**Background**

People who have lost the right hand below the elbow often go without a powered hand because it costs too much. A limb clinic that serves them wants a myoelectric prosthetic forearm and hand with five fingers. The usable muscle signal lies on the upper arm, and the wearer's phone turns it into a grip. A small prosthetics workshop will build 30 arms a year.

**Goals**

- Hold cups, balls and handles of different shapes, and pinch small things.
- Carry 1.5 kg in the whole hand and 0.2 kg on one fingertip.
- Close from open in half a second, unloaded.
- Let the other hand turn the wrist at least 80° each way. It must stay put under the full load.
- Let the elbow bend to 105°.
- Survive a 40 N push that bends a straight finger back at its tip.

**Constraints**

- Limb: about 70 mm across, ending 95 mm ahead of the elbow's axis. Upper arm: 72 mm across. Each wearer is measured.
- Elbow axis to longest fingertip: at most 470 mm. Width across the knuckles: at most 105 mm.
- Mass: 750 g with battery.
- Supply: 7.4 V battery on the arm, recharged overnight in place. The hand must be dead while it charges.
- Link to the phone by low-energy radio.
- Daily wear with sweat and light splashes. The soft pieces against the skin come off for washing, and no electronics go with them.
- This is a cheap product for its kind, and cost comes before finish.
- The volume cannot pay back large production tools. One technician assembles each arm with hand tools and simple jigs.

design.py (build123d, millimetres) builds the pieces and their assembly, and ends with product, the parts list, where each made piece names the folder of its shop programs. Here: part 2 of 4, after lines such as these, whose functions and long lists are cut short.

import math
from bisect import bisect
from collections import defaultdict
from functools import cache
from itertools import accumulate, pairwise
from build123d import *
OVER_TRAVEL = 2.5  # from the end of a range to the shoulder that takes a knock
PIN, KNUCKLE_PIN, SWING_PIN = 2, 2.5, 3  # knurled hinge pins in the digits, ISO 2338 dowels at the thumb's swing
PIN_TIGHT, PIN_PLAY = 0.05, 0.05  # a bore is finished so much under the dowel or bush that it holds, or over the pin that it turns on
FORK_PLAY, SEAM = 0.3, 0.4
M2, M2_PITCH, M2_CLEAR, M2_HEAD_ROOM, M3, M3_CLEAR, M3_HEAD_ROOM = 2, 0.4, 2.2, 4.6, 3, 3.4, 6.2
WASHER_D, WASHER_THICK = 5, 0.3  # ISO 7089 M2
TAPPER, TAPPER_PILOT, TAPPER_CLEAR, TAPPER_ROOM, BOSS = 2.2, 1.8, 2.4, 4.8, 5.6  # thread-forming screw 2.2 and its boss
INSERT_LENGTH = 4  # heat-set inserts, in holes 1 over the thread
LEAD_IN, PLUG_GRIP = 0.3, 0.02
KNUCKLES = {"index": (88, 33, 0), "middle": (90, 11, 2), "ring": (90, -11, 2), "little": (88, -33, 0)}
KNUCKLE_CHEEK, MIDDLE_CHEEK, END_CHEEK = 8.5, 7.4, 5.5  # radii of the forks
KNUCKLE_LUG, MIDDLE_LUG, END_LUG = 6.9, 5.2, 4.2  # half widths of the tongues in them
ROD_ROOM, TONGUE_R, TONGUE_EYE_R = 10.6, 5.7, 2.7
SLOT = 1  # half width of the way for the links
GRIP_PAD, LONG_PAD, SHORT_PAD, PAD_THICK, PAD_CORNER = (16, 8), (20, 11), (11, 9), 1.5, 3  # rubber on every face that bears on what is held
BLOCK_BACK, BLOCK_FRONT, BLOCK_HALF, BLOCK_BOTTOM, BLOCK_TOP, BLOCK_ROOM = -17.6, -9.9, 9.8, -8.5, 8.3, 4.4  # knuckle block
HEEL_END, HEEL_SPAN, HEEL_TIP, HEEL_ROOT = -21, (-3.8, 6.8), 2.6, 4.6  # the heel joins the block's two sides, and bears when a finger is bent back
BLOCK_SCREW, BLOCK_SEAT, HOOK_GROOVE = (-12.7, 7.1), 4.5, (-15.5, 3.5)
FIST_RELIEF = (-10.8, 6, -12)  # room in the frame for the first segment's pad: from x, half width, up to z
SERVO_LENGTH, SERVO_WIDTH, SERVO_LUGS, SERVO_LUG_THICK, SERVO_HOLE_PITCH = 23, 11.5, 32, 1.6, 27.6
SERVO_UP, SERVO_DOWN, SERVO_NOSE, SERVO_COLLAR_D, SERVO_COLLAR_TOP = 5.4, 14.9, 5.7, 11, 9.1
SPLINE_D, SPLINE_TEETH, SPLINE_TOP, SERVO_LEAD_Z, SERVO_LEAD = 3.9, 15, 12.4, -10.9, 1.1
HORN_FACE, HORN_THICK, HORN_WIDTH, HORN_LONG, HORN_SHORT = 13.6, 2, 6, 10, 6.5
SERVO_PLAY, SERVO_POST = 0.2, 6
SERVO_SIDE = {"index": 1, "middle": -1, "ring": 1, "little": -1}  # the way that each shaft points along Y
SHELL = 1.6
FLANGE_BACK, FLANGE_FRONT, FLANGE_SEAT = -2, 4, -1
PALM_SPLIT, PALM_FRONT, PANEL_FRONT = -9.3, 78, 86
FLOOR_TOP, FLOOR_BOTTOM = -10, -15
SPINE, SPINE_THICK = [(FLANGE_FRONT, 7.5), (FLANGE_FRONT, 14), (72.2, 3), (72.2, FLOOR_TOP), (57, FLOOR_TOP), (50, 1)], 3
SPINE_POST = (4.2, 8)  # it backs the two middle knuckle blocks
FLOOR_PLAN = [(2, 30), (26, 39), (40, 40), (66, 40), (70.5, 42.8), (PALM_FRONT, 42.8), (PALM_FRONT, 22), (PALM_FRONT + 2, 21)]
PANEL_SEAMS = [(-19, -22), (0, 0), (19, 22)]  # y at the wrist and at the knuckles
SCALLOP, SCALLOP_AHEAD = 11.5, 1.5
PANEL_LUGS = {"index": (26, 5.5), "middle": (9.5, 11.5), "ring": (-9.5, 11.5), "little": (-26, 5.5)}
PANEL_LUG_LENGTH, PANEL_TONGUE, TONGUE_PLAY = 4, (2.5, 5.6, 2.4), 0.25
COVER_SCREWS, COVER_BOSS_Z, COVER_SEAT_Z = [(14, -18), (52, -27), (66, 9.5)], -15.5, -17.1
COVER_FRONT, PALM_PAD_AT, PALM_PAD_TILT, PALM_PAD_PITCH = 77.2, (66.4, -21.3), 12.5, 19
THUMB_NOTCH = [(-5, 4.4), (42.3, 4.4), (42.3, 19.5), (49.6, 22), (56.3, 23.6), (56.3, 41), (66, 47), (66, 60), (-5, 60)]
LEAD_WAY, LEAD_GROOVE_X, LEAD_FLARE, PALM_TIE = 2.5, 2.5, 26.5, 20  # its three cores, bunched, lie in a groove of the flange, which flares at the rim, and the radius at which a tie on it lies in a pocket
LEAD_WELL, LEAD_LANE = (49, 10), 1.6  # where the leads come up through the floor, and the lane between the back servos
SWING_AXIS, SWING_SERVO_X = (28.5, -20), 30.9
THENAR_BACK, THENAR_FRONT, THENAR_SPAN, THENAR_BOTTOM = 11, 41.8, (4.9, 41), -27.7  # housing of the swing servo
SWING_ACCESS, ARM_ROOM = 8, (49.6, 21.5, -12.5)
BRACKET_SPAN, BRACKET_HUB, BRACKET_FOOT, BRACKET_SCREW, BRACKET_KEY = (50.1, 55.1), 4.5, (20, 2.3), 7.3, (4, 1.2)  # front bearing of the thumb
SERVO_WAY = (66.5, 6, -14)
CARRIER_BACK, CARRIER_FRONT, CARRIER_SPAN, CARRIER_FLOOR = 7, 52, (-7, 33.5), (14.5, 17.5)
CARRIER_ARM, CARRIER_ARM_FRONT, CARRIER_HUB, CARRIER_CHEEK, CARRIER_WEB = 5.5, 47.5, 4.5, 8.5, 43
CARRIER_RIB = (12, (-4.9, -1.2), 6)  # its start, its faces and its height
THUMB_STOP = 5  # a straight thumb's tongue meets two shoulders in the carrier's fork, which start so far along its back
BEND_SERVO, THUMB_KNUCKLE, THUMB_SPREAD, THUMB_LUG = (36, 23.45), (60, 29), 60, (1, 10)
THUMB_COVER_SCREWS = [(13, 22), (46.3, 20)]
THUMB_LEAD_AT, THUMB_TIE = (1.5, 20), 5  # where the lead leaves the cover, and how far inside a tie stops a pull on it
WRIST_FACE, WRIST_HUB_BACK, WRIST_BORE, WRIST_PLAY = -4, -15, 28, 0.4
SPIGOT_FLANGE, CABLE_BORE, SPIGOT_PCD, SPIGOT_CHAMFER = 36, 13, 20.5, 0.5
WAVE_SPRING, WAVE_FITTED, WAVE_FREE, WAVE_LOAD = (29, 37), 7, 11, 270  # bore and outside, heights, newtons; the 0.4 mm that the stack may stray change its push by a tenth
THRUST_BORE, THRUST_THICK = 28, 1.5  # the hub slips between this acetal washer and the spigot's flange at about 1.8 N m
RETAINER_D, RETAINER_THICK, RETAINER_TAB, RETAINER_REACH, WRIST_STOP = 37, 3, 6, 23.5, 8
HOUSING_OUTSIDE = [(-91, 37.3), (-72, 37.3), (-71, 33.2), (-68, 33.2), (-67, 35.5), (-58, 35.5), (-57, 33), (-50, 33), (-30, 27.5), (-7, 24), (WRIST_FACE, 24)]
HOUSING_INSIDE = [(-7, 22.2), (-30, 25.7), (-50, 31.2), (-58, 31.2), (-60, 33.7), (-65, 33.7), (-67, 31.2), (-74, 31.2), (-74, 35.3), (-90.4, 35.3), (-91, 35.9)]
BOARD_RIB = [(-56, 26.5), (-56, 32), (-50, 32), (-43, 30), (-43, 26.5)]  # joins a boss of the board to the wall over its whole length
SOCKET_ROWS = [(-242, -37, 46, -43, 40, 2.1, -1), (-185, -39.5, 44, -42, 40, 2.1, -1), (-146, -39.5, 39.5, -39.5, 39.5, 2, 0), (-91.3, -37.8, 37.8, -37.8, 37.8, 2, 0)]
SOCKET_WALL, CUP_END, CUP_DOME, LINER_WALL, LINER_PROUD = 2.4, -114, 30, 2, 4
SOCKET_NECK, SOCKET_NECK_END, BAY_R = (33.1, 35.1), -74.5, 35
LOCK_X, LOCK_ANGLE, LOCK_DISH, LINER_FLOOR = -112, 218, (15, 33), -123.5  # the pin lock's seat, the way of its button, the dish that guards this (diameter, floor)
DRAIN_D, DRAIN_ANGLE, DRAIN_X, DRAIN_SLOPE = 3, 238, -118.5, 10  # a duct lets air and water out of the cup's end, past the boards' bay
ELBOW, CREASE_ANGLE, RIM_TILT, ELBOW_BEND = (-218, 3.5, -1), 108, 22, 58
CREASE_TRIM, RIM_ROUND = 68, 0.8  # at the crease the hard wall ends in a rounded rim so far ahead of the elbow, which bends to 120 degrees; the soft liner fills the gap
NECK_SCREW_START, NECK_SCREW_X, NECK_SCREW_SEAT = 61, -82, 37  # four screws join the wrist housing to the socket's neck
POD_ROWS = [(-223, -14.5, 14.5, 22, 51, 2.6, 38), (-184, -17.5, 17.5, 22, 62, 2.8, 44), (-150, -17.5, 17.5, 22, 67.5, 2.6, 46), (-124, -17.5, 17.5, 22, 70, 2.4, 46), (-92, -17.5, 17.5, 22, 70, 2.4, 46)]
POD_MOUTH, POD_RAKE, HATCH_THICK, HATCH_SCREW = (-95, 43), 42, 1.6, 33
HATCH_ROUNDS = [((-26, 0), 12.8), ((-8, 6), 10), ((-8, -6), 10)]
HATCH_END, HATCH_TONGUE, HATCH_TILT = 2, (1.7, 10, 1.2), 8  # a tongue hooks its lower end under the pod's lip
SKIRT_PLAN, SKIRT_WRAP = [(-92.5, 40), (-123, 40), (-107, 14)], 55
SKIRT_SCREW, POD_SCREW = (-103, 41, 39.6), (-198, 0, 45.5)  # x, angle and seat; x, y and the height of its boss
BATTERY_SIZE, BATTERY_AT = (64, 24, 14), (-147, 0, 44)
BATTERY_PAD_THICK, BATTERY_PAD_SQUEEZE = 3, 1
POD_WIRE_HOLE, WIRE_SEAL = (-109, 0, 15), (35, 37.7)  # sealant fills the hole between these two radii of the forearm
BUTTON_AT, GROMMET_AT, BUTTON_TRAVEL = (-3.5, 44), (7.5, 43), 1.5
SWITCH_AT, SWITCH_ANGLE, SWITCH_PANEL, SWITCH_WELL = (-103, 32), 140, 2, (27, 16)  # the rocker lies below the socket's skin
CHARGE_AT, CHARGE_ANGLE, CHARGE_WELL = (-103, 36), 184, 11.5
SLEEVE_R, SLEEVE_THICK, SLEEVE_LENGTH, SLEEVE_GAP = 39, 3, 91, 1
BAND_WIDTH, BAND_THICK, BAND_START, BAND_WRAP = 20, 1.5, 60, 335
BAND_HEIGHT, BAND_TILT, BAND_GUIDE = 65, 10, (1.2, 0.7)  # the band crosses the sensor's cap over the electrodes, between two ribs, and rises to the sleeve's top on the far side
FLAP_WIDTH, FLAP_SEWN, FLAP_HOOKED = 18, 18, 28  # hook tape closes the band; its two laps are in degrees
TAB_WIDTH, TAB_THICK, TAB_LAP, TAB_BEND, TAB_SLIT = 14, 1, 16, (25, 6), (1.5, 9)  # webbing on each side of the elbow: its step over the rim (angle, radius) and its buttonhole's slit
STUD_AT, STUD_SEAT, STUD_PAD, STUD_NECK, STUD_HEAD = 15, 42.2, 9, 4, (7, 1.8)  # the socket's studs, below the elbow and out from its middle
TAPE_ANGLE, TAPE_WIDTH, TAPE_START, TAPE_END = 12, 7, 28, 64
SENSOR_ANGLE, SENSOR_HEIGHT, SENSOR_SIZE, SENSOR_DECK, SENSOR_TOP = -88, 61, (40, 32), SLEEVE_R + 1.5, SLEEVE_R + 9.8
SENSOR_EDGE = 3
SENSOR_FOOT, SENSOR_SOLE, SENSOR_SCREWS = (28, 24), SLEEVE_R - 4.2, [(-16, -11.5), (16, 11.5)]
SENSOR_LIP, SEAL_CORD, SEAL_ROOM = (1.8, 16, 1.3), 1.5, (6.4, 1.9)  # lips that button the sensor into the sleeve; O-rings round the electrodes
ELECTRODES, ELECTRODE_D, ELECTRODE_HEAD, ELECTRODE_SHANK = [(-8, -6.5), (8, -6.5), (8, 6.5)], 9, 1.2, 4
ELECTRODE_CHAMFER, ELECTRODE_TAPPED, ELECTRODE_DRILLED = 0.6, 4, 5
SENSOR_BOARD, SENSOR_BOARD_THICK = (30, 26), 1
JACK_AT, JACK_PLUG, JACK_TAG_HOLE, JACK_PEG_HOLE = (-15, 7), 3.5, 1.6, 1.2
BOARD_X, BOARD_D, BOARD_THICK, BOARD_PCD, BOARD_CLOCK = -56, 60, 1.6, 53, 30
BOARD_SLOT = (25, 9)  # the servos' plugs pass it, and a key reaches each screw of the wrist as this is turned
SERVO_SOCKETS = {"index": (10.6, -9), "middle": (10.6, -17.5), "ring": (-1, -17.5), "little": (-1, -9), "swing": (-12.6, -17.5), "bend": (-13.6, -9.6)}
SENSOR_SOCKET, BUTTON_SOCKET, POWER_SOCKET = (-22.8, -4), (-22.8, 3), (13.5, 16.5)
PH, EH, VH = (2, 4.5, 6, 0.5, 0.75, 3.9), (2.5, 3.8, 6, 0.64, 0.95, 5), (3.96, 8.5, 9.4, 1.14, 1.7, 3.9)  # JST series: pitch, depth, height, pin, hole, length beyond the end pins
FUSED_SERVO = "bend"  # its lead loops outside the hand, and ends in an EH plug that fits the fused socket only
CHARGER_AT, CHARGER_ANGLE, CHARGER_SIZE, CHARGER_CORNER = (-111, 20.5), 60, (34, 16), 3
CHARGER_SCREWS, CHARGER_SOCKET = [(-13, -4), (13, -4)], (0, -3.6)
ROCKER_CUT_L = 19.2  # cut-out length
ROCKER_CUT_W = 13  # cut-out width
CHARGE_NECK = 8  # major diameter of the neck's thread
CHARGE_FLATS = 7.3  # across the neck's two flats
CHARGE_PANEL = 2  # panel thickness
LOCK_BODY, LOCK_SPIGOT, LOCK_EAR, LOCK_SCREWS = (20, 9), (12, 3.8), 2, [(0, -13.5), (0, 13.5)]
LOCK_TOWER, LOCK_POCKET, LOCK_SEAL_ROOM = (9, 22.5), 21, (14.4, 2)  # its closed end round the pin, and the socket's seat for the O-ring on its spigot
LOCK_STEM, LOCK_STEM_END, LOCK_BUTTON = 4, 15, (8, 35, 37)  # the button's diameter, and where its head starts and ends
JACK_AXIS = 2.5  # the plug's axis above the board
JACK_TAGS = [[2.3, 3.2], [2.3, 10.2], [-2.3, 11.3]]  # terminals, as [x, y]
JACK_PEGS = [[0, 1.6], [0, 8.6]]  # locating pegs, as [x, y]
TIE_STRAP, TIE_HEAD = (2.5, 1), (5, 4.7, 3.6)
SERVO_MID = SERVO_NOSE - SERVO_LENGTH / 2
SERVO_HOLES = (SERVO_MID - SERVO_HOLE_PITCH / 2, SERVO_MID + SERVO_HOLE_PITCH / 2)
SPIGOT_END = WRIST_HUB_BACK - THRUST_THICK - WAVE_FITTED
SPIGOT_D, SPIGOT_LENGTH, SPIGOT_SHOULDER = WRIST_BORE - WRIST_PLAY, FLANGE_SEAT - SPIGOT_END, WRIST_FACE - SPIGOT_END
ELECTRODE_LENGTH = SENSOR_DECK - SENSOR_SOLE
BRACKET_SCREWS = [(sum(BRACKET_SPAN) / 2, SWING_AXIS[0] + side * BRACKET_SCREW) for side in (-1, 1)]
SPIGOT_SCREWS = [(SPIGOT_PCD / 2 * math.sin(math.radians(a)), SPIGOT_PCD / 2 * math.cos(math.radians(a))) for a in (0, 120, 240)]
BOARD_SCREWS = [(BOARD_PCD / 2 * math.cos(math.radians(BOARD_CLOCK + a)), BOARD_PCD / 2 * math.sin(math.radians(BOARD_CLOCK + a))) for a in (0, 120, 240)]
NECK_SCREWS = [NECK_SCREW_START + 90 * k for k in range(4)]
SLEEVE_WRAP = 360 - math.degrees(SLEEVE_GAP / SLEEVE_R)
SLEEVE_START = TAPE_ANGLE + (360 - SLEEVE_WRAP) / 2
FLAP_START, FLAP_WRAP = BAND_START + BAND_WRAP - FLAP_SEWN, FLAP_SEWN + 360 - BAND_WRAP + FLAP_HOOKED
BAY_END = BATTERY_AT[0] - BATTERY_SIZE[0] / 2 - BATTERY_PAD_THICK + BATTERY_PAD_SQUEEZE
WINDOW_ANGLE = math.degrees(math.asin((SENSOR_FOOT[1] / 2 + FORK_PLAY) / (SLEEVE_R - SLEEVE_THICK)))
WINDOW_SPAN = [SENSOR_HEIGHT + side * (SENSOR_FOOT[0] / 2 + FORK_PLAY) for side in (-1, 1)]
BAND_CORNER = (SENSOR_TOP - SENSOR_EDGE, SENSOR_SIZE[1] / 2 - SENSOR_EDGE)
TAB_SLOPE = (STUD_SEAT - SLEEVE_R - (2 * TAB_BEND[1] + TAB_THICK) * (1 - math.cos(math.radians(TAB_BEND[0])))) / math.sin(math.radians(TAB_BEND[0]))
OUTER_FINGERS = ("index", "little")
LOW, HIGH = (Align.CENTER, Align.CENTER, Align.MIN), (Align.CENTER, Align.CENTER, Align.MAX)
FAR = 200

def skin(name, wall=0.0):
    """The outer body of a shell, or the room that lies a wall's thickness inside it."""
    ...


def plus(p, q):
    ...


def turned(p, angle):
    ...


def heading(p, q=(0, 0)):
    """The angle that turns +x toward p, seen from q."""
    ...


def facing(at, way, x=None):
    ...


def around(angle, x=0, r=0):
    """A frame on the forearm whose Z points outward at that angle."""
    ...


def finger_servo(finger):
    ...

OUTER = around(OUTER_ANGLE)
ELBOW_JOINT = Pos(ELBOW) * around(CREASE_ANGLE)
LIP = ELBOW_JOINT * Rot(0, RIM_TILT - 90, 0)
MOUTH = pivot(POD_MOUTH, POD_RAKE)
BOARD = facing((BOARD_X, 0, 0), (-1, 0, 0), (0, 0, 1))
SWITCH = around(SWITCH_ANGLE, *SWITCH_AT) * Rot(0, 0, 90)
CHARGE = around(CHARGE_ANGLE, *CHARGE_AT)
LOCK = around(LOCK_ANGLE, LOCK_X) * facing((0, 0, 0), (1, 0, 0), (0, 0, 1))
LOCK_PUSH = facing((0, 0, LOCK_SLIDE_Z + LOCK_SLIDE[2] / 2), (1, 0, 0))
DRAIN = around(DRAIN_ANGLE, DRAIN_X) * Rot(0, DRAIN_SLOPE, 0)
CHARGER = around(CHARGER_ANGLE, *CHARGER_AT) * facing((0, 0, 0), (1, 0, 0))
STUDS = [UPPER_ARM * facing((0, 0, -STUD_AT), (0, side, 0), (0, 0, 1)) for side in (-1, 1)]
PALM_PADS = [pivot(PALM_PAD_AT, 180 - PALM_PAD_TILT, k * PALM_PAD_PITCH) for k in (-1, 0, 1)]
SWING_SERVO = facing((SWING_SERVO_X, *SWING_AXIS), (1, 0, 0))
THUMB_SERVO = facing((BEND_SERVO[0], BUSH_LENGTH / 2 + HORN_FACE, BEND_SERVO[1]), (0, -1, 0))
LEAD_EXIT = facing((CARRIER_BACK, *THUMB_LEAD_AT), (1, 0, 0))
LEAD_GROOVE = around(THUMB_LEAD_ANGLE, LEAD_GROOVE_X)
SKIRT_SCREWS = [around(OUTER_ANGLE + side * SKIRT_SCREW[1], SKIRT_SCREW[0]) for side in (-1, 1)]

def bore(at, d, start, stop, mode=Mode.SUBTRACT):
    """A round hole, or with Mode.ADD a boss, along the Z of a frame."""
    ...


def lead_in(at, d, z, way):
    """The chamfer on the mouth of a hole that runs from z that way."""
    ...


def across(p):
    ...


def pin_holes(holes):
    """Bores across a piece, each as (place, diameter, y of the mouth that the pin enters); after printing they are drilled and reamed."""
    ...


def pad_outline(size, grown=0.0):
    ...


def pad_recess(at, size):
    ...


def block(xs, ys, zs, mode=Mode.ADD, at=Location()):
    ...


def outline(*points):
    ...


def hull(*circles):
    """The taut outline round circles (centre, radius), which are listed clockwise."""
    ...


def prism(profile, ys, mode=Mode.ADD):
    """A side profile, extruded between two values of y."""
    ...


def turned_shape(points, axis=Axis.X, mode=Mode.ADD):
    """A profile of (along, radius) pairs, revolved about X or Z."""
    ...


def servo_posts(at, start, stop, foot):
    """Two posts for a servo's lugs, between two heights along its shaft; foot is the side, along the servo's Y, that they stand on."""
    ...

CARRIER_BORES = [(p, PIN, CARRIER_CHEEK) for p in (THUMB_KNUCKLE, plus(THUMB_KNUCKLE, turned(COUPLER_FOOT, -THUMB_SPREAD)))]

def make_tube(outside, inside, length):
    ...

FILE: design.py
# Thumb

def make_thumb_carrier():  # it straddles the swing servo
    (under, deck), (start, faces, high) = CARRIER_FLOOR, CARRIER_RIB
    horn_face, hub_face = SWING_SERVO_X + HORN_FACE, BRACKET_SPAN[0] - FORK_PLAY
    axis = facing((0, 0, 0), (1, 0, 0))
    cheek = hull(((CARRIER_WEB, under), 0), ((CARRIER_WEB, 28), 0), (THUMB_KNUCKLE, MIDDLE_CHEEK), ((CARRIER_FRONT - 1, under), 0))
    tongue_back = heading(THUMB_LUG) - math.degrees(math.acos((TONGUE_R - TONGUE_EYE_R) / math.hypot(*THUMB_LUG)))
    stop = [plus(THUMB_KNUCKLE, turned((TONGUE_R, -along), tongue_back - THUMB_SPREAD - OVER_TRAVEL)) for along in (4 * THUMB_STOP, THUMB_STOP)]
    shoulder = cheek & outline((CARRIER_WEB, deck), *stop, (CARRIER_ARM_FRONT, deck + high), (CARRIER_ARM_FRONT, deck))  # it stops the straight thumb, and spares the coupler's pin
    with BuildPart() as carrier:
        with BuildSketch(Plane.XY.offset(under)):
            with Locations(((CARRIER_BACK + CARRIER_FRONT) / 2, sum(CARRIER_SPAN) / 2)):
                RectangleRounded(CARRIER_FRONT - CARRIER_BACK, CARRIER_SPAN[1] - CARRIER_SPAN[0], 5)
        extrude(amount=deck - under)
        arm = hull(((0, 0), CARRIER_ARM), ((CARRIER_SPAN[0], under), 0), ((CARRIER_SPAN[0], deck), 0), ((CARRIER_CHEEK, deck), 0))
        extrude(Plane.YZ.offset(CARRIER_BACK) * arm, amount=THENAR_BACK - FORK_PLAY - CARRIER_BACK, dir=(1, 0, 0))
        extrude(Plane.YZ.offset(horn_face - HORN_THICK) * arm, amount=CARRIER_ARM_FRONT - horn_face + HORN_THICK, dir=(1, 0, 0))
        bore(axis, 2 * CARRIER_HUB, CARRIER_ARM_FRONT, hub_face, Mode.ADD)
        for side in (-1, 1):
            prism(cheek, (side * (MIDDLE_LUG + FORK_PLAY), side * CARRIER_CHEEK))
            prism(shoulder, (side * (SLOT + FORK_PLAY), side * CARRIER_CHEEK))
        prism(outline((start, deck), (BEND_SERVO[0], deck + high), (CARRIER_WEB, deck + high), (CARRIER_WEB, deck)), faces)
        block((CARRIER_WEB, CARRIER_ARM_FRONT), (-CARRIER_CHEEK, CARRIER_CHEEK), (under, deck + high))
        servo_posts(THUMB_SERVO, SERVO_LUG_THICK, SERVO_LUG_THICK + SERVO_POST, -1)
        block((horn_face - HORN_THICK, horn_face), (-HORN_WIDTH / 2 - 0.1, HORN_WIDTH / 2 + 0.1), (-10, HORN_LONG + HORN_WIDTH / 2 + 0.2), Mode.SUBTRACT)  # the horn keys into this slot
        block((horn_face, horn_face + 1.2), (-2, 2), (-10, 2.2), Mode.SUBTRACT)
        bore(Pos(0, 0, HORN_LONG) * axis, M2_CLEAR, horn_face, CARRIER_ARM_FRONT)
        for mouth, end in ((CARRIER_BACK, THENAR_BACK), (hub_face, horn_face)):  # its two bearings take the thumb's loads off the servo's shaft
            bore(axis, SWING_PIN + PIN_PLAY, mouth, end)
            lead_in(axis, SWING_PIN + PIN_PLAY, mouth, end - mouth)
        for at in THUMB_COVER_SCREWS:
            bore(Pos(*at), TAPPER_CLEAR, under, deck)
        pin_holes(CARRIER_BORES)
    return carrier.part


def make_thumb_bracket():  # keyed and screwed under the palm's floor, it holds the front dowel of the swing
    (back, front), (y, z), (width, thick), seat = BRACKET_SPAN, SWING_AXIS, BRACKET_FOOT, SERVO_WAY[2]
    axis = facing((0, y, z), (1, 0, 0))
    with BuildPart() as bracket:
        block(BRACKET_SPAN, (y - width / 2, y + width / 2), (seat - thick, seat))
        block(BRACKET_SPAN, (y - BRACKET_HUB, y + BRACKET_HUB), (z, seat))
        block(BRACKET_SPAN, (y - BRACKET_KEY[0] / 2, y + BRACKET_KEY[0] / 2), (seat, seat + BRACKET_KEY[1]))
        bore(axis, 2 * BRACKET_HUB, back, front, Mode.ADD)
        bore(axis, SWING_PIN - PIN_TIGHT, back, front)
        lead_in(axis, SWING_PIN - PIN_TIGHT, front, -1)
        for at in BRACKET_SCREWS:
            bore(Pos(*at), M2_CLEAR, seat - thick, seat)
    return bracket.part


def make_thumb_cover():
    deck = CARRIER_FLOOR[1]
    with BuildPart() as bosses:
        for at in THUMB_COVER_SCREWS:
            bore(Pos(*at), BOSS, deck - 1, 40, Mode.ADD)
    with BuildPart() as cover:
        add(skin("thumb"))
        add(skin("thumb", SHELL) - bosses.part, mode=Mode.SUBTRACT)
        split(bisect_by=Plane.XY.offset(deck), keep=Keep.TOP)
        block((CARRIER_WEB - FORK_PLAY, FAR), (-FAR, CARRIER_CHEEK + FORK_PLAY), (0, FAR), Mode.SUBTRACT)  # rod and fork
        block((BEND_SERVO[0], FAR), (-SLOT - FORK_PLAY, SLOT + FORK_PLAY), (BEND_SERVO[1], FAR), Mode.SUBTRACT)
        block((-LEAD_WAY / 2, LEAD_WAY / 2), (-FAR, 0), (-1, THUMB_TIE), Mode.SUBTRACT, LEAD_EXIT)  # a notch for the servo's lead, flared outside and too narrow for its tie
        bore(LEAD_EXIT, LEAD_WAY, -1, THUMB_TIE)
        with Locations(LEAD_EXIT * Pos(0, 0, -1)):
            Cone(LEAD_WAY / 2 + 2, LEAD_WAY / 2, 2, align=LOW, mode=Mode.SUBTRACT)
        for at in THUMB_COVER_SCREWS:
            bore(Pos(*at), TAPPER_PILOT, deck, deck + 7.5)
    return cover.part


# Palm

def block_screws(finger):
    """The place of the long screw, which also holds the back panel, and of the short one."""
    x, y, z = KNUCKLES[finger]
    inward = -math.copysign(BLOCK_SCREW[1], y)
    return [Pos(x + BLOCK_SCREW[0], y + side * inward, z + BLOCK_BOTTOM - BLOCK_SEAT) for side in (1, -1)]


def tongue(finger, play=0.0, mode=Mode.ADD):
    """The tongue on a back panel's wrist end, or with play its pocket in the flange."""
    length, width, height = PANEL_TONGUE
    block((-length - play, 0), (-width / 2 - play, width / 2 + play), (-height / 2 - play, height / 2 + play), mode, Pos(FLANGE_FRONT, *PANEL_LUGS[finger]))


def make_palm_frame():
    axis = facing((0, 0, 0), (1, 0, 0))
    with BuildPart() as floor:
        extrude(Plane.XY.offset(FLOOR_BOTTOM) * outline(*FLOOR_PLAN, *((x, -y) for x, y in reversed(FLOOR_PLAN))), amount=FLOOR_TOP - FLOOR_BOTTOM)
        add(skin("hand", SHELL + FORK_PLAY), mode=Mode.INTERSECT)
        for xs in ((FLANGE_FRONT, THENAR_BACK), (THENAR_FRONT, ARM_ROOM[0])):  # room for the arms of the thumb's carrier
            block(xs, (ARM_ROOM[1], FAR), (-FAR, ARM_ROOM[2]), Mode.SUBTRACT)
        block((THENAR_FRONT, SERVO_WAY[0]), (SERVO_WAY[1], FAR), (-FAR, SERVO_WAY[2]), Mode.SUBTRACT)  # the swing servo slides in here
    with BuildPart() as frame:
        add(skin("hand", 0.5))  # the wrist flange
        split(bisect_by=Plane.YZ.offset(FLANGE_FRONT), keep=Keep.BOTTOM)
        split(bisect_by=Plane.YZ.offset(FLANGE_BACK), keep=Keep.TOP)
        add(floor.part)
        prism(outline(*SPINE), (-SPINE_THICK / 2, SPINE_THICK / 2))  # a strut from the wrist's top screw to the knuckles, over the leads
        block((SPINE[2][0] - SPINE_POST[0], SPINE[2][0]), (-SPINE_POST[1] / 2, SPINE_POST[1] / 2), (FLOOR_TOP, SPINE[2][1]))
        bore(Pos(0, *SPIGOT_SCREWS[0]) * axis, 2 * (M3 + 1), FLANGE_FRONT, FLANGE_FRONT + 2, Mode.ADD)
        with BuildSketch(Plane.YZ.offset(THENAR_BACK)):  # housing of the swing servo
            with Locations((sum(THENAR_SPAN) / 2, (THENAR_BOTTOM + FLOOR_TOP - 0.5) / 2)):
                RectangleRounded(THENAR_SPAN[1] - THENAR_SPAN[0], FLOOR_TOP - 0.5 - THENAR_BOTTOM, 3)
        extrude(amount=THENAR_FRONT - THENAR_BACK)
        half = SERVO_WIDTH / 2 + SERVO_PLAY
        for length, start in ((SERVO_LENGTH, -SERVO_DOWN - SERVO_PLAY), (SERVO_LUGS, 0)):
            block((SERVO_MID - length / 2 - SERVO_PLAY, SERVO_MID + length / 2 + SERVO_PLAY), (-half, half), (start, 15), Mode.SUBTRACT, SWING_SERVO)
        bore(SWING_SERVO * Pos(SERVO_HOLES[0], 0), TAPPER_PILOT, -SERVO_POST, 0)  # the pocket takes the torque, and one screw keeps the servo in it
        bore(Pos(0, *SWING_AXIS) * axis, SWING_PIN - PIN_TIGHT, THENAR_BACK, SWING_SERVO_X)
        lead_in(Pos(0, *SWING_AXIS) * axis, SWING_PIN - PIN_TIGHT, THENAR_BACK, 1)
        bore(Pos(0, *SWING_AXIS) * axis, SWING_ACCESS, FLANGE_BACK, FLANGE_FRONT)  # way to the thumb's rear dowel
        key = BRACKET_KEY[0] / 2 + SERVO_PLAY / 2
        block((ARM_ROOM[0], 2 * BRACKET_SPAN[1] - BRACKET_SPAN[0]), (SWING_AXIS[0] - key, SWING_AXIS[0] + key), (FLOOR_BOTTOM, SERVO_WAY[2] + BRACKET_KEY[1] + SERVO_PLAY), Mode.SUBTRACT)  # the bracket slides in along this
        for at in BRACKET_SCREWS:
            bore(Pos(*at), M2 + 1, FLOOR_BOTTOM, FLOOR_TOP)
        block((SERVO_NOSE - SERVO_LENGTH - 11.5, SERVO_NOSE + 4.5), (half - 1, FLOOR_TOP - SWING_AXIS[1]), (SERVO_LEAD_Z - 2, SERVO_LEAD_Z + 2), Mode.SUBTRACT, SWING_SERVO)  # way for its lead
        block((SERVO_NOSE, SERVO_NOSE + 4.5), (-2, half), (SERVO_LEAD_Z - 2, SERVO_LEAD_Z + 2), Mode.SUBTRACT, SWING_SERVO)
        block((SERVO_NOSE, SERVO_NOSE + 3), (-2, 2), (SERVO_LEAD_Z, 0), Mode.SUBTRACT, SWING_SERVO)  # the lead's root slides down this groove
        for finger, (x, y, z) in KNUCKLES.items():
            block((x + BLOCK_BACK, x + BLOCK_FRONT - 0.1), (y - BLOCK_HALF, y + BLOCK_HALF), (FLOOR_TOP - 1, z + BLOCK_BOTTOM))
            block((x + HEEL_END - 1.4, x + BLOCK_BACK), (y + HEEL_SPAN[0], y + HEEL_SPAN[1]), (FLOOR_TOP - 1, z + BLOCK_BOTTOM))
            block((x + FIST_RELIEF[0], x), (y - FIST_RELIEF[1], y + FIST_RELIEF[1]), (-FAR, z + FIST_RELIEF[2]), Mode.SUBTRACT)
            block((x + HOOK_GROOVE[0], x), (y - SLOT - 0.1, y + SLOT + 0.1), (z + BLOCK_BOTTOM - HOOK_GROOVE[1], z), Mode.SUBTRACT)
            block((x + HEEL_END - 1.4, x + HEEL_END - 0.2), (y - 3, y + 3), (FLOOR_TOP - 1, z + BLOCK_BOTTOM + 1.5))  # shoulder behind the knuckle block
            servo = finger_servo(finger)
            if finger in OUTER_FINGERS:
                servo_posts(servo, -SERVO_POST, 0, SERVO_SIDE[finger])
            else:
                servo_posts(servo, SERVO_LUG_THICK, SERVO_LUG_THICK + SERVO_POST, SERVO_SIDE[finger])
            for at, d, room in zip(block_screws(finger), (M2_CLEAR, M3), (WASHER_D + 0.5, M3_HEAD_ROOM)):
                bore(at, d, -5, BLOCK_SEAT)
                bore(at, room, -5, 0)
                block((0, room), (-2, 2), (-5, 0), Mode.SUBTRACT, at)
            tongue(finger, TONGUE_PLAY, Mode.SUBTRACT)
        for at in COVER_SCREWS:
            bore(Pos(*at), BOSS, COVER_BOSS_Z, FLOOR_TOP, Mode.ADD)
            bore(Pos(*at), TAPPER_PILOT, COVER_BOSS_Z, FLOOR_TOP)
        bore(Pos(LEAD_WELL[0], LEAD_LANE), LEAD_WELL[1], FLOOR_BOTTOM, FLOOR_TOP)
        bore(axis, SPIGOT_FLANGE + 0.2, FLANGE_BACK, FLANGE_SEAT)
        bore(axis, CABLE_BORE, FLANGE_BACK, FLANGE_FRONT + 2)
        for at in SPIGOT_SCREWS:
            bore(Pos(0, *at) * axis, M3 + 1, FLANGE_SEAT, FLANGE_FRONT)
        depth, half = FLANGE_FRONT - LEAD_GROOVE_X, LEAD_WAY / 2  # the thumb's lead comes in here, and its tie lies in a pocket
        extrude(LEAD_GROOVE * (Plane.YZ * outline((-half, 0), (half, 0), (half, LEAD_FLARE), (half + 6, LEAD_FLARE + 10), (-half - 6, LEAD_FLARE + 10), (-half, LEAD_FLARE))), amount=depth, both=True, mode=Mode.SUBTRACT)
        room = half + TIE_STRAP[1] + SERVO_PLAY
        block((-room, depth), (-room, room + TIE_HEAD[0] / 2 - TIE_STRAP[1] / 2), (PALM_TIE - TIE_HEAD[0] / 2, PALM_TIE + TIE_HEAD[0] / 2), Mode.SUBTRACT, LEAD_GROOVE)
    return frame.part


def make_back_panel(finger):
    x, y, z = KNUCKLES[finger]
    k = list(reversed(KNUCKLES)).index(finger)
    (low_wrist, low_knuckle), (high_wrist, high_knuckle) = [(-60, -60), *PANEL_SEAMS, (60, 60)][k:k + 2]
    start, gap = FLANGE_FRONT, SEAM / 2
    lug_y, lug_z = PANEL_LUGS[finger]
    long_screw = Pos(*tuple(block_screws(finger)[0].position)[:2], z + BLOCK_TOP)
    with BuildPart() as fixings:
        block((start - 1, start + PANEL_LUG_LENGTH), (lug_y - BOSS / 2, lug_y + BOSS / 2), (lug_z - PANEL_TONGUE[2] / 2, 30))
        bore(long_screw, BOSS + 0.6, 0, 20, Mode.ADD)
    with BuildPart() as panel:
        add(skin("hand"))
        add(skin("hand", SHELL) - fixings.part, mode=Mode.SUBTRACT)
        extrude(Plane.XY.offset(PALM_SPLIT) * outline((start, low_wrist + gap), (PANEL_FRONT, low_knuckle + gap), (PANEL_FRONT, high_knuckle - gap), (start, high_wrist - gap)), amount=40, mode=Mode.INTERSECT)
        bore(Pos(x + SCALLOP_AHEAD, y), 2 * SCALLOP, PALM_SPLIT, 30)
        if finger in OUTER_FINGERS:
            bore(across((x, z)), 2 * (KNUCKLE_CHEEK + 1.5), y, 2 * y)
            block((x - 8, FAR), (y, 2 * y), (PALM_SPLIT, z), Mode.SUBTRACT)
        tongue(finger)
        bore(long_screw, M2 + 1, 0, INSERT_LENGTH + 1.2)
    return panel.part


def make_index_panel():
    return make_back_panel("index")


def make_middle_panel():
    return make_back_panel("middle")


def make_ring_panel():
    return make_back_panel("ring")


def make_little_panel():
    return make_back_panel("little")

def make_palm_cover():
    with BuildPart() as fixings:
        block((COVER_FRONT - SHELL, FAR), (-60, 60), (-40, FLOOR_BOTTOM - 0.7))  # wall under the knuckles
        for at in PALM_PADS:
            extrude(at * pad_outline(LONG_PAD, SHELL), amount=SHELL, both=True)
        for at in COVER_SCREWS:
            bore(Pos(*at), TAPPER_ROOM + 2.6, -40, COVER_BOSS_Z, Mode.ADD)
    with BuildPart() as cover:
        add(skin("hand"))
        add(skin("hand", SHELL) - fixings.part, mode=Mode.SUBTRACT)
        block((FLANGE_FRONT + 0.2, COVER_FRONT), (-60, 60), (-40, PALM_SPLIT - SEAM), Mode.INTERSECT)
        extrude(Plane.XY.offset(-40) * outline(*THUMB_NOTCH), amount=40, mode=Mode.SUBTRACT)
        for at in COVER_SCREWS:
            bore(Pos(*at), TAPPER_CLEAR, -40, COVER_BOSS_Z)
            bore(Pos(*at), TAPPER_ROOM, -40, COVER_SEAT_Z)
        for at in PALM_PADS:
            pad_recess(at, LONG_PAD)
    return cover.part


# Wrist

def make_wrist_spigot():
    r, flange, inside = SPIGOT_D / 2, SPIGOT_FLANGE / 2, CABLE_BORE / 2
    with BuildPart() as spigot:
        turned_shape([(0, inside), (0, r - SPIGOT_CHAMFER), (SPIGOT_CHAMFER, r), (SPIGOT_SHOULDER, r), (SPIGOT_SHOULDER, flange), (SPIGOT_LENGTH, flange), (SPIGOT_LENGTH, inside)], Axis.Z)
        with Locations(*SPIGOT_SCREWS):
            Cylinder(M3_CLEAR / 2, SPIGOT_LENGTH, align=LOW, mode=Mode.SUBTRACT)
    return spigot.part


def make_thrust_washer():
    return make_tube(WAVE_SPRING[1], THRUST_BORE, THRUST_THICK)


def make_wrist_retainer():  # its tab meets the housing's stops
    with BuildPart() as retainer:
        with BuildSketch():
            Circle(RETAINER_D / 2)
            Rectangle(RETAINER_TAB, RETAINER_REACH, align=(Align.CENTER, Align.MIN))
            Circle(CABLE_BORE / 2, mode=Mode.SUBTRACT)
            with Locations(*SPIGOT_SCREWS):
                Circle(M3_CLEAR / 2, mode=Mode.SUBTRACT)
        extrude(amount=RETAINER_THICK)
    return retainer.part


def make_wrist_housing():
    plate_back = HOUSING_INSIDE[0][0]
    hub = WAVE_SPRING[1] / 2
    with BuildPart() as stops:  # they join the hub to the wall
        end, inside = SPIGOT_END - RETAINER_THICK - 0.5, RETAINER_D / 2 + 0.5
        turned_shape([(plate_back, hub - 1), (WRIST_HUB_BACK, hub - 1), (WRIST_HUB_BACK, inside), (end, inside), (end, 25.5), (plate_back, 23)])
        block((-FAR, 0), (-FAR, FAR), (-RETAINER_TAB / 2 - WRIST_STOP, -RETAINER_TAB / 2), Mode.INTERSECT)
    with BuildPart() as housing:
        turned_shape([*HOUSING_OUTSIDE, (WRIST_FACE, 10), (WRIST_HUB_BACK, 10), (WRIST_HUB_BACK, hub), (plate_back, hub), *HOUSING_INSIDE])
        add(stops.part)
        for at in BOARD_SCREWS:
            bore(BOARD * Pos(*at), BOSS, -13, 0, Mode.ADD)
            extrude(around(-heading(at)) * (Plane.XZ * outline(*BOARD_RIB)), amount=BOSS / 2, both=True)
            bore(BOARD * Pos(*at), TAPPER_PILOT, -7, 0)
        for angle in NECK_SCREWS:
            bore(around(angle, NECK_SCREW_X), M3_CLEAR, 30, 40)
            bore(around(angle, NECK_SCREW_X), M3_HEAD_ROOM, NECK_SCREW_SEAT, 40)
        axis = facing((0, 0, 0), (1, 0, 0))
        bore(axis, WRIST_BORE, WRIST_HUB_BACK, WRIST_FACE)
        lead_in(axis, WRIST_BORE, WRIST_FACE, -1)
    return housing.part


# Forearm

def crease_room():
    """What is trimmed off the socket's mouth for the bent upper arm; its edge stands square to the wall all round."""
    trims = {angle: CREASE_TRIM * math.cos(math.radians(angle)) for angle in range(-90, 91, 15)}
    return Solid.make_loft([ELBOW_JOINT * around(angle) * (Plane.XZ * outline((-20, 25), (x, 25), (x, 55), (-20, 55)).outer_wire()) for angle, x in trims.items()])


def make_socket():
    shoulder = SOCKET_ROWS[-1][0]
    dome = [(CUP_END - CUP_DOME + (CUP_DOME - 0.4) * math.cos(a), 39.3 * math.sin(a)) for a in (0, 0.35, 0.7, math.asin(BAY_R / 39.3))]
    well, dish = [size / 2 for size in SWITCH_WELL], LOCK * LOCK_PUSH
    with BuildPart() as fixings:  # the lock's seat, the drain's rib, the charge board's bosses, and walls behind the three wells
        bore(LOCK, LOCK_BODY[0] + 2, -8, 0, Mode.ADD)
        block((-BOSS / 2, BOSS / 2), [y for _, y in LOCK_SCREWS], (-8, 0), at=LOCK)
        for at in LOCK_SCREWS:
            bore(LOCK * Pos(*at), BOSS, -8, 0, Mode.ADD)
        block((-20, DRAIN_D / 2 + SHELL), (-DRAIN_D / 2 - SHELL, DRAIN_D / 2 + SHELL), (LOCK_BODY[0] / 2, 45), at=DRAIN)
        for at in CHARGER_SCREWS:
            bore(CHARGER * Pos(*at), BOSS, -16, 0, Mode.ADD)
        block((-well[0] - SHELL, well[0] + SHELL), (-well[1] - SHELL, well[1] + SHELL), (-SWITCH_PANEL, 10), at=SWITCH)
        bore(CHARGE, CHARGE_WELL + 2 * SHELL, -CHARGE_PANEL, 10, Mode.ADD)
        bore(dish, LOCK_DISH[0] + 2 * SHELL, LOCK_DISH[1] - 2, 45, Mode.ADD)
    with BuildPart() as bay:  # between the limb's cup and the wrist
        with BuildSketch():
            with BuildLine():
                Spline(*dome, tangents=((0, 1), (-0.85, 0.55)))
                Polyline(dome[-1], (shoulder - 5, BAY_R), (shoulder - 2.5, SOCKET_NECK[0]), (SOCKET_NECK_END, SOCKET_NECK[0]), (SOCKET_NECK_END, 0), dome[0])
            make_face()
        revolve(axis=Axis.X)
        add(fixings.part, mode=Mode.SUBTRACT)
    with BuildPart() as stud:  # a domed button on the outside for each tab of the sleeve
        neck = STUD_SEAT + TAB_THICK + SEAM / 2
        bore(Location(), STUD_HEAD[0], neck, neck + STUD_HEAD[1], Mode.ADD)
        fillet(stud.edges().group_by(Axis.Z)[-1], STUD_HEAD[1] - 2 * LEAD_IN)
        bore(Location(), STUD_NECK, STUD_SEAT, neck, Mode.ADD)
        bore(Location(), STUD_PAD, SLEEVE_R - 2 * SLEEVE_THICK, STUD_SEAT, Mode.ADD)
    with BuildPart() as socket:
        add(skin("socket"))
        turned_shape([(shoulder - 2, 0), (shoulder - 2, SOCKET_NECK[1]), (SOCKET_NECK_END - 0.6, SOCKET_NECK[1]), (SOCKET_NECK_END, SOCKET_NECK[1] - 0.6), (SOCKET_NECK_END, 0)])
        split(bisect_by=Plane(LIP * Pos(0, 0, -LINER_PROUD)), keep=Keep.BOTTOM)
        with Locations(*STUDS):
            add(stud.part)
        add(skin("cup", SOCKET_WALL), mode=Mode.SUBTRACT)
        add(crease_room(), mode=Mode.SUBTRACT)
        fillet([edge for edge in socket.edges() if edge.length > SLEEVE_R and edge.bounding_box().max.X < CUP_END - CUP_DOME], RIM_ROUND)  # the rim
        add(bay.part, mode=Mode.SUBTRACT)
        bore(LOCK, LOCK_SPIGOT[0] + 2 * SERVO_PLAY, -8, 0)
        bore(LOCK, LOCK_SEAL_ROOM[0], -LOCK_SEAL_ROOM[1], 0)
        lead_in(LOCK, LOCK_SEAL_ROOM[0], 0, -1)
        bore(DRAIN, DRAIN_D, 0, 45)
        for at in LOCK_SCREWS:
            bore(LOCK * Pos(*at), TAPPER_PILOT, -5, 0)
        bore(dish, LOCK_DISH[0], LOCK_DISH[1], 45)
        bore(dish, LOCK_STEM + 2 * FORK_PLAY, LOCK_STEM_END, 45)
        for at in CHARGER_SCREWS:
            bore(CHARGER * Pos(*at), TAPPER_PILOT, -6, 0)
        for angle in NECK_SCREWS:
            bore(around(angle, NECK_SCREW_X), 2 * (M3 + 1), SOCKET_NECK[1] - 6, SOCKET_NECK[1] - 0.8, Mode.ADD)
            bore(around(angle, NECK_SCREW_X), M3 + 1, 25, 40)
        for at in SKIRT_SCREWS:
            bore(at, BOSS, 32, BAY_R + 1, Mode.ADD)
            bore(at, TAPPER_PILOT, 30, 45)
        bore(OUTER * Pos(*POD_SCREW[:2]), BOSS + 0.4, 37.8, POD_SCREW[2], Mode.ADD)
        bore(OUTER * Pos(*POD_SCREW[:2]), TAPPER_PILOT, POD_SCREW[2] - 5.8, POD_SCREW[2])
        bore(OUTER * Pos(*POD_WIRE_HOLE[:2]), POD_WIRE_HOLE[2], 30, 45)
        length, width = ROCKER_CUT_L + 0.2, ROCKER_CUT_W  # wells for the main switch and the charging socket
        block((-well[0], well[0]), (-well[1], well[1]), (0, 10), Mode.SUBTRACT, SWITCH)
        block((-length / 2, length / 2), (-width / 2, width / 2), (-6, 1), Mode.SUBTRACT, SWITCH)
        bore(CHARGE, CHARGE_WELL, 0, 10)
        with BuildSketch(Plane(CHARGE)):
            Circle(CHARGE_NECK / 2 + SERVO_PLAY)
            Rectangle(2 * CHARGE_NECK, CHARGE_FLATS + 2 * SERVO_PLAY, mode=Mode.INTERSECT)
        extrude(amount=-2 * CHARGE_PANEL, mode=Mode.SUBTRACT)
    return socket.part


@cache
def liner_blank():
    """The liner with its hollow filled."""
    with BuildPart() as blank:
        add(skin("cup", SOCKET_WALL))
        split(bisect_by=Plane(LIP), keep=Keep.BOTTOM)
    return blank.part


def make_liner():  # a closed cup that clings to the limb and folds with the crease of the elbow; the lock's pin is moulded into its end
    with BuildPart() as hollow:
        add(skin("cup", SOCKET_WALL + LINER_WALL))
        split(bisect_by=Plane.YZ.offset(LINER_FLOOR), keep=Keep.BOTTOM)
    with BuildPart() as liner:
        add(liner_blank())
        add(hollow.part, mode=Mode.SUBTRACT)
        add(make_lock_pin().moved(LOCK), mode=Mode.SUBTRACT)
    return liner.part


def on_outer_side(solid):
    """A body of the arm's frame, in the pod's."""
    return solid.moved(OUTER.inverse())


def hatch_outline(grown=0.0):
    return hull(*((at, r + grown) for at, r in HATCH_ROUNDS))


def make_pod():
    back, (length, width, height), (x, _, z) = POD_ROWS[0][0], BATTERY_SIZE, BATTERY_AT
    rear = facing((back, 0, 0), (-1, 0, 0))
    with BuildPart() as fixings:
        block((-50, 20), (-30, 30), (-HATCH_THICK - SHELL, 1), at=MOUTH)  # seat of the hatch
        block((back - 2, back + 1.5), (-30, 30), (0, 80))
        block((POD_MOUTH[0] + 1.5, 0), (-30, 30), (0, 80))
        block((BAY_END - SHELL, x + length / 2), (-30, 30), (z - 1.4, z + 3))  # battery tray
        block((BAY_END - SHELL, x + length / 3), (-1, 1), (z, 80))
        block((BAY_END - SHELL, BAY_END + 1), (-9, 9), (z, z + height))
        bore(Pos(*POD_SCREW[:2]), TAPPER_ROOM + 2.6, POD_SCREW[2], 80, Mode.ADD)
        bore(MOUTH * Pos(-HATCH_SCREW, 0), BOSS + 0.6, -HATCH_THICK - 6, 0, Mode.ADD)
    with BuildPart() as pod:
        add(on_outer_side(skin("socket", -SHELL - 0.1)))  # the skirt that lies round the socket
        extrude(Plane.XY.offset(5) * outline(*SKIRT_PLAN, *((x, -y) for x, y in reversed(SKIRT_PLAN))), amount=50, mode=Mode.INTERSECT)
        for side in (-1, 1):
            block((-FAR, 0), (0, side * FAR), (0, FAR), Mode.SUBTRACT, around(side * SKIRT_WRAP))
        add(skin("pod"))
        add(skin("pod", SHELL) - fixings.part, mode=Mode.SUBTRACT)
        add(on_outer_side(skin("socket", -0.1)), mode=Mode.SUBTRACT)
        block((-FAR, 10), (-FAR, FAR), (0, FAR), Mode.SUBTRACT, MOUTH)
        extrude(Plane(MOUTH) * hatch_outline(SEAM / 2), amount=-HATCH_THICK, mode=Mode.SUBTRACT)
        slot = HATCH_TONGUE[1] / 2 + FORK_PLAY
        block((-7, HATCH_END + HATCH_TONGUE[0] + FORK_PLAY), (-slot, slot), (-5, SEAM / 2 - HATCH_THICK), Mode.SUBTRACT, MOUTH)  # for the hatch's tongue
        block((BAY_END, 0), (-width / 2 - FORK_PLAY, width / 2 + FORK_PLAY), (z, z + height + FORK_PLAY), Mode.SUBTRACT)
        bore(MOUTH * Pos(-HATCH_SCREW, 0), M2 + 1, -HATCH_THICK - INSERT_LENGTH - 1, 0)
        bore(Pos(*POD_SCREW[:2]), TAPPER_CLEAR, 40, 80)
        bore(Pos(*POD_SCREW[:2]), TAPPER_ROOM, POD_SCREW[2] + SHELL, 80)
        for at in SKIRT_SCREWS:
            bore(OUTER.inverse() * at, TAPPER_CLEAR, 30, 50)
            bore(OUTER.inverse() * at, TAPPER_ROOM, SKIRT_SCREW[2], 50)
        bore(Pos(0, *BUTTON_AT) * rear, 7.2, -3, 1)
        bore(Pos(0, *GROMMET_AT) * rear, 5, -3, 1)
    return pod.part


def make_pod_hatch():
    front = BATTERY_AT[0] + BATTERY_SIZE[0] / 2
    with BuildPart() as hatch:
        extrude(hatch_outline(), amount=-HATCH_THICK)
        for y in (-8, 8):  # fins that keep the battery against its pad
            block((front, front + 4.5), (y - 1, y + 1), (54, 56.2), at=MOUTH.inverse())
        length, width, thick = HATCH_TONGUE
        block((0, HATCH_END + length), (-width / 2, width / 2), (-HATCH_THICK - thick, -HATCH_THICK))
        bore(Pos(-HATCH_SCREW, 0), M2_CLEAR, -HATCH_THICK, 0)
    return hatch.part


def make_battery_pad():
    with BuildPart() as pad:
        with BuildSketch():
            RectangleRounded(16, BATTERY_SIZE[2] - 1, 2)
        extrude(amount=BATTERY_PAD_THICK)
    return pad.part


def make_control_board():
    with BuildPart() as board:
        with BuildSketch():
            Circle(BOARD_D / 2)
            SlotOverall(*BOARD_SLOT, mode=Mode.SUBTRACT)
            with Locations(*BOARD_SCREWS):
                Circle(TAPPER_CLEAR / 2, mode=Mode.SUBTRACT)
            for at, pins, series in [*((at, 3, EH if name == FUSED_SERVO else PH) for name, at in SERVO_SOCKETS.items()), (SENSOR_SOCKET, 4, PH), (BUTTON_SOCKET, 2, PH), (POWER_SOCKET, 2, VH)]:
                with Locations(at):
                    with GridLocations(series[0], 0, pins, 1):
                        Circle(series[4] / 2, mode=Mode.SUBTRACT)
        extrude(amount=BOARD_THICK)
    return board.part


def make_charge_board():
    with BuildPart() as board:
        with BuildSketch():
            RectangleRounded(*CHARGER_SIZE, CHARGER_CORNER)
            with Locations(*CHARGER_SCREWS):
                Circle(TAPPER_CLEAR / 2, mode=Mode.SUBTRACT)
            with Locations(CHARGER_SOCKET):
                with GridLocations(EH[0], 0, 4, 1):
                    Circle(EH[4] / 2, mode=Mode.SUBTRACT)
        extrude(amount=BOARD_THICK)
    return board.part


# Armband

def sleeve_edge(angle):
    """The height of the sleeve's lower edge, where it meets the liner's."""
    return (SLEEVE_R - SLEEVE_THICK / 2) * math.tan(math.radians(ELBOW_BEND - RIM_TILT)) * math.cos(math.radians(angle))


def ring_section(angle, r0, r1, z0, z1):
    return Rot(0, 0, angle) * (Plane.XZ * outline((r0, z0), (r1, z0), (r1, z1), (r0, z1)))


def make_elbow_sleeve():
    inside, angles = SLEEVE_R - SLEEVE_THICK, [SLEEVE_START + SLEEVE_WRAP * k / 36 for k in range(37)]
    with BuildPart() as sleeve:
        add(Solid.make_loft([ring_section(a, inside, SLEEVE_R, sleeve_edge(a), SLEEVE_LENGTH).outer_wire() for a in angles]))
        revolve(ring_section(SENSOR_ANGLE - WINDOW_ANGLE, inside - 2, SLEEVE_R + 2, *WINDOW_SPAN), Axis.Z, 2 * WINDOW_ANGLE, mode=Mode.SUBTRACT)  # window for the electrodes
    return sleeve.part


def band_middle(out):
    """The height of the band's middle, where it lies so far out toward the sensor."""
    return BAND_HEIGHT + (SENSOR_TOP + BAND_THICK / 2 - out) * math.tan(math.radians(BAND_TILT))


def band_strip(width):
    """Keeps what lies within a strip of that width along the band."""
    edges = [(out, band_middle(out) + side * width / 2) for out, side in ((-60, -1), (60, -1), (60, 1), (-60, 1))]
    extrude(Rot(0, 0, SENSOR_ANGLE) * (Plane.XZ * outline(*edges)), amount=60, both=True, mode=Mode.INTERSECT)


def make_armband():  # it runs taut from the sleeve over the sensor's cap, and presses the electrodes on with 1.7 times its tension
    out, half = BAND_CORNER
    with BuildPart() as band:
        for grown, mode in ((BAND_THICK, Mode.ADD), (0, Mode.SUBTRACT)):
            extrude(Rot(0, 0, SENSOR_ANGLE) * hull(((0, 0), SLEEVE_R + grown), ((out, half), SENSOR_EDGE + grown), ((out, -half), SENSOR_EDGE + grown)), amount=FAR, mode=mode)
        revolve(ring_section(BAND_START + BAND_WRAP, SLEEVE_R - 2, SLEEVE_R + 4, 0, FAR), Axis.Z, 360 - BAND_WRAP, mode=Mode.SUBTRACT)
        band_strip(BAND_WIDTH)
    return band.part


def make_band_flap():  # hook tape, sewn to one end of the band; it sets the electrodes' pressure
    inside = SLEEVE_R + BAND_THICK
    with BuildPart() as flap:
        revolve(ring_section(FLAP_START, inside, inside + BAND_THICK, 0, FAR), Axis.Z, FLAP_WRAP)
        band_strip(FLAP_WIDTH)
    return flap.part


def tab_outline(end):
    """A tab from its buttonhole to the middle of its round end; the slit lies on the side that the stud does not bear on."""
    with BuildSketch() as sketch:
        add(hull(((0, 0), TAB_WIDTH / 2), ((end, 0), TAB_WIDTH / 2)))
        Circle(STUD_NECK / 2 + 0.1, mode=Mode.SUBTRACT)
        with Locations((TAB_SLIT[1] / 2, 0)):
            SlotOverall(TAB_SLIT[1], TAB_SLIT[0], mode=Mode.SUBTRACT)
    return sketch.sketch


@cache
def make_sleeve_tab():  # it steps down from the socket to the sleeve, swivels on its stud as the elbow bends, and unbuttons for washing
    (angle, radius), end = TAB_BEND, STUD_AT + TAB_LAP
    with BuildPart() as tab:
        with BuildSketch(Plane.XZ):
            with BuildLine():
                level = Line((-TAB_WIDTH, STUD_SEAT + TAB_THICK / 2), (STUD_AT, STUD_SEAT + TAB_THICK / 2))
                down = JernArc(level @ 1, level % 1, radius + TAB_THICK / 2, -angle)
                slope = PolarLine(down @ 1, TAB_SLOPE, -angle)
                up = JernArc(slope @ 1, slope % 1, radius + TAB_THICK / 2, angle)
                PolarLine(up @ 1, end, 0)
                offset(amount=TAB_THICK / 2)
            make_face()
        extrude(amount=TAB_WIDTH, both=True)
        extrude(tab_outline(end), amount=FAR, mode=Mode.INTERSECT)
    return tab.part


def make_seam_tape():
    with BuildPart() as tape:
        with BuildSketch():
            RectangleRounded(TAPE_END - TAPE_START, TAPE_WIDTH, 1)
        extrude(amount=BAND_THICK)
    return tape.part


def jack_holes(points):
    return [plus(JACK_AT, (y, -x)) for x, y in points]


def make_sensor_base():
    (reach, width, thick), inside, axis = SENSOR_LIP, SLEEVE_R - SLEEVE_THICK, facing((0, 0, 0), (1, 0, 0))
    with BuildPart() as lips:  # they lie inside the sleeve, which stretches over them
        for side in (-1, 1):
            block((side * (SENSOR_FOOT[0] / 2 - 1), side * (SENSOR_FOOT[0] / 2 + reach)), (-width / 2, width / 2), (0, FAR))
        bore(axis, 2 * inside, -FAR, FAR, Mode.INTERSECT)
        bore(axis, 2 * (inside - thick), -FAR, FAR)
    with BuildPart() as base:
        with BuildSketch(Plane.XY.offset(SENSOR_DECK)):
            RectangleRounded(*SENSOR_SIZE, 5)
        extrude(amount=-8)
        bore(axis, 2 * SLEEVE_R, -FAR, FAR)
        with BuildSketch(Plane.XY.offset(SENSOR_DECK)):  # the foot reaches through the sleeve
            RectangleRounded(*SENSOR_FOOT, 3)
        extrude(amount=SENSOR_SOLE - SENSOR_DECK)
        add(lips.part)
        for at in ELECTRODES:
            bore(Pos(*at), ELECTRODE_SHANK + 0.2, SENSOR_SOLE, SENSOR_DECK)
            bore(Pos(*at), SEAL_ROOM[0], SENSOR_SOLE, SENSOR_SOLE + SEAL_ROOM[1])
            lead_in(Pos(*at), SEAL_ROOM[0], SENSOR_SOLE, 1)
        block((JACK_AT[0] + 1.8, JACK_AT[0] + 13), (JACK_AT[1] - 3.8, JACK_AT[1] + 3.6), (SENSOR_DECK - 2, SENSOR_DECK), Mode.SUBTRACT)  # room for the jack's tags
        for at in SENSOR_SCREWS:
            bore(Pos(*at), TAPPER_CLEAR, 30, SENSOR_DECK)
            bore(Pos(*at), TAPPER_ROOM, 30, SENSOR_DECK - 1.2)
    return base.part


def make_sensor_cap():
    with BuildPart() as cap:
        with BuildSketch(Plane.XY.offset(SENSOR_DECK)):
            RectangleRounded(*SENSOR_SIZE, 5)
        extrude(amount=SENSOR_TOP - SENSOR_DECK)
        fillet(cap.edges().group_by(Axis.Z)[-1], SENSOR_EDGE)
        with BuildSketch(Plane.XY.offset(SENSOR_TOP)):  # ribs keep the band over the electrodes
            with Locations((BAND_HEIGHT - SENSOR_HEIGHT, 0)):
                with GridLocations(BAND_WIDTH + 2 * SEAM + BAND_GUIDE[0], 0, 2, 1):
                    SlotOverall(BAND_WIDTH, BAND_GUIDE[0], rotation=90)
        extrude(amount=BAND_GUIDE[1])
        with BuildSketch(Plane.XY.offset(SENSOR_DECK)):
            RectangleRounded(SENSOR_SIZE[0] - 2 * SHELL - 1, SENSOR_SIZE[1] - 2 * SHELL - 1, 3)
            with Locations(*SENSOR_SCREWS):
                Circle(BOSS / 2, mode=Mode.SUBTRACT)
        extrude(amount=SENSOR_TOP - SHELL - SENSOR_DECK, mode=Mode.SUBTRACT)
        for at in SENSOR_SCREWS:
            bore(Pos(*at), TAPPER_PILOT, SENSOR_DECK, SENSOR_DECK + 6.2)
        axis = SENSOR_DECK + SENSOR_BOARD_THICK + JACK_AXIS
        bore(facing((0, JACK_AT[1], axis), (-1, 0, 0)), 6, -JACK_AT[0], FAR)
        block((-FAR, JACK_AT[0]), (JACK_AT[1] - 3, JACK_AT[1] + 3), (SENSOR_DECK, axis), Mode.SUBTRACT)
    return cap.part


@cache
def make_electrode():
    r, top = ELECTRODE_D / 2, ELECTRODE_LENGTH
    with BuildPart() as electrode:
        turned_shape([(-ELECTRODE_HEAD, 0), (-ELECTRODE_HEAD, r - ELECTRODE_CHAMFER), (ELECTRODE_CHAMFER - ELECTRODE_HEAD, r), (0, r), (0, ELECTRODE_SHANK / 2), (top - LEAD_IN, ELECTRODE_SHANK / 2), (top, ELECTRODE_SHANK / 2 - LEAD_IN), (top, 0)], Axis.Z)
        bore(Location(), M2, top - ELECTRODE_TAPPED, top)
        bore(Location(), M2 - M2_PITCH, top - ELECTRODE_DRILLED, top)
    return electrode.part


def make_sensor_board():
    with BuildPart() as board:
        with BuildSketch():
            Rectangle(*SENSOR_BOARD)
            with Locations(*SENSOR_SCREWS):
                RectangleRounded(BOSS + 1, BOSS + 1, 1, mode=Mode.SUBTRACT)
            for points, d in ((ELECTRODES, M2_CLEAR), (jack_holes(JACK_TAGS), JACK_TAG_HOLE), (jack_holes(JACK_PEGS), JACK_PEG_HOLE)):
                with Locations(*points):
                    Circle(d / 2, mode=Mode.SUBTRACT)
        extrude(amount=SENSOR_BOARD_THICK)
    return board.part

# Bought parts

@cache
def make_servo_case():
    with BuildPart() as case:
        block((SERVO_NOSE - SERVO_LENGTH, SERVO_NOSE), (-SERVO_WIDTH / 2, SERVO_WIDTH / 2), (-SERVO_DOWN, SERVO_UP))
        fillet(case.edges().filter_by(Axis.Z), 0.6)
        with BuildSketch():
            with Locations((SERVO_MID, 0)):
                RectangleRounded(SERVO_LUGS, SERVO_WIDTH, 1)
            with Locations(*[(x, 0) for x in SERVO_HOLES]):
                Circle(TAPPER_CLEAR / 2, mode=Mode.SUBTRACT)
        extrude(amount=SERVO_LUG_THICK)
        bore(Location(), SERVO_COLLAR_D, SERVO_UP, SERVO_COLLAR_TOP, Mode.ADD)
        bore(Pos(-6, 0), 6, SERVO_UP, SERVO_COLLAR_TOP, Mode.ADD)
        bore(Location(), SPLINE_D + 0.1, SERVO_COLLAR_TOP - 5, SERVO_COLLAR_TOP)
    return case.part


@cache
def make_servo_output():
    with BuildPart() as output:
        bore(Location(), SPLINE_D, SERVO_COLLAR_TOP - 4.9, SPLINE_TOP, Mode.ADD)
        with Locations((0, 0, SPLINE_TOP)):
            with PolarLocations(SPLINE_D / 2, SPLINE_TEETH):
                Box(0.4, 0.35, 2.8, align=HIGH, mode=Mode.SUBTRACT)
    return output.part


def make_horn(reach):
    """An aluminium horn on the spline, with its centre screw and its M2 hole."""
    with BuildPart() as horn:
        with BuildSketch(Plane.XY.offset(HORN_FACE)):
            with Locations((reach / 2, 0)):
                SlotCenterToCenter(reach, HORN_WIDTH)
            with Locations((reach, 0)):
                Circle(M2 / 2, mode=Mode.SUBTRACT)
        extrude(amount=-HORN_THICK)
        bore(Location(), HORN_WIDTH, SERVO_COLLAR_TOP + 0.5, HORN_FACE, Mode.ADD)
        bore(Location(), SPLINE_D, SERVO_COLLAR_TOP, SPLINE_TOP)
        bore(Location(), 3.6, HORN_FACE, HORN_FACE + 1, Mode.ADD)
    return horn.part


@cache
def make_long_horn():
    return make_horn(HORN_LONG)


def make_short_horn():
    return make_horn(HORN_SHORT)


@cache
def make_screw(d, length, head_d, head_h, point=0.0):
    """A pan or button head screw; a thread-forming one ends in a point."""
    tip = (point, 0.1 * d) if point else (0.12 * d, 0.38 * d)
    with BuildPart() as screw:
        turned_shape([(-length, 0), (-length, tip[1]), (tip[0] - length, d / 2), (0, d / 2), (0, head_d / 2), (0.45 * head_h, head_d / 2), (0.8 * head_h, 0.42 * head_d), (head_h, 0.28 * head_d), (head_h, 0)], Axis.Z)
        with BuildSketch(Plane.XY.offset(head_h)):
            if d == M3:
                RegularPolygon(1, 6, major_radius=False)
            else:
                Rectangle(0.5 * head_d, 0.12 * head_d)
                Rectangle(0.12 * head_d, 0.5 * head_d)
        extrude(amount=-0.6 * head_h, mode=Mode.SUBTRACT)
    return screw.part


def make_m2_screw(length):  # ISO 7045
    return make_screw(M2, length, 4, 1.6)


def make_tapping_screw(length):
    return make_screw(TAPPER, length, 4.2, 1.83, 1.76)


@cache
def make_cap_screw(d, length, head_d, key):  # ISO 4762
    with BuildPart() as screw:
        bore(Location(), d, -length, 0, Mode.ADD)
        bore(Location(), head_d, 0, d, Mode.ADD)
        with BuildSketch(Plane.XY.offset(d)):
            RegularPolygon(key / 2, 6, major_radius=False)
        extrude(amount=-0.55 * d, mode=Mode.SUBTRACT)
    return screw.part


@cache
def make_nut(d, flats, height):
    with BuildPart() as nut:
        with BuildSketch():
            RegularPolygon(flats / 2, 6, major_radius=False)
            Circle(d / 2, mode=Mode.SUBTRACT)
        extrude(amount=height)
    return nut.part
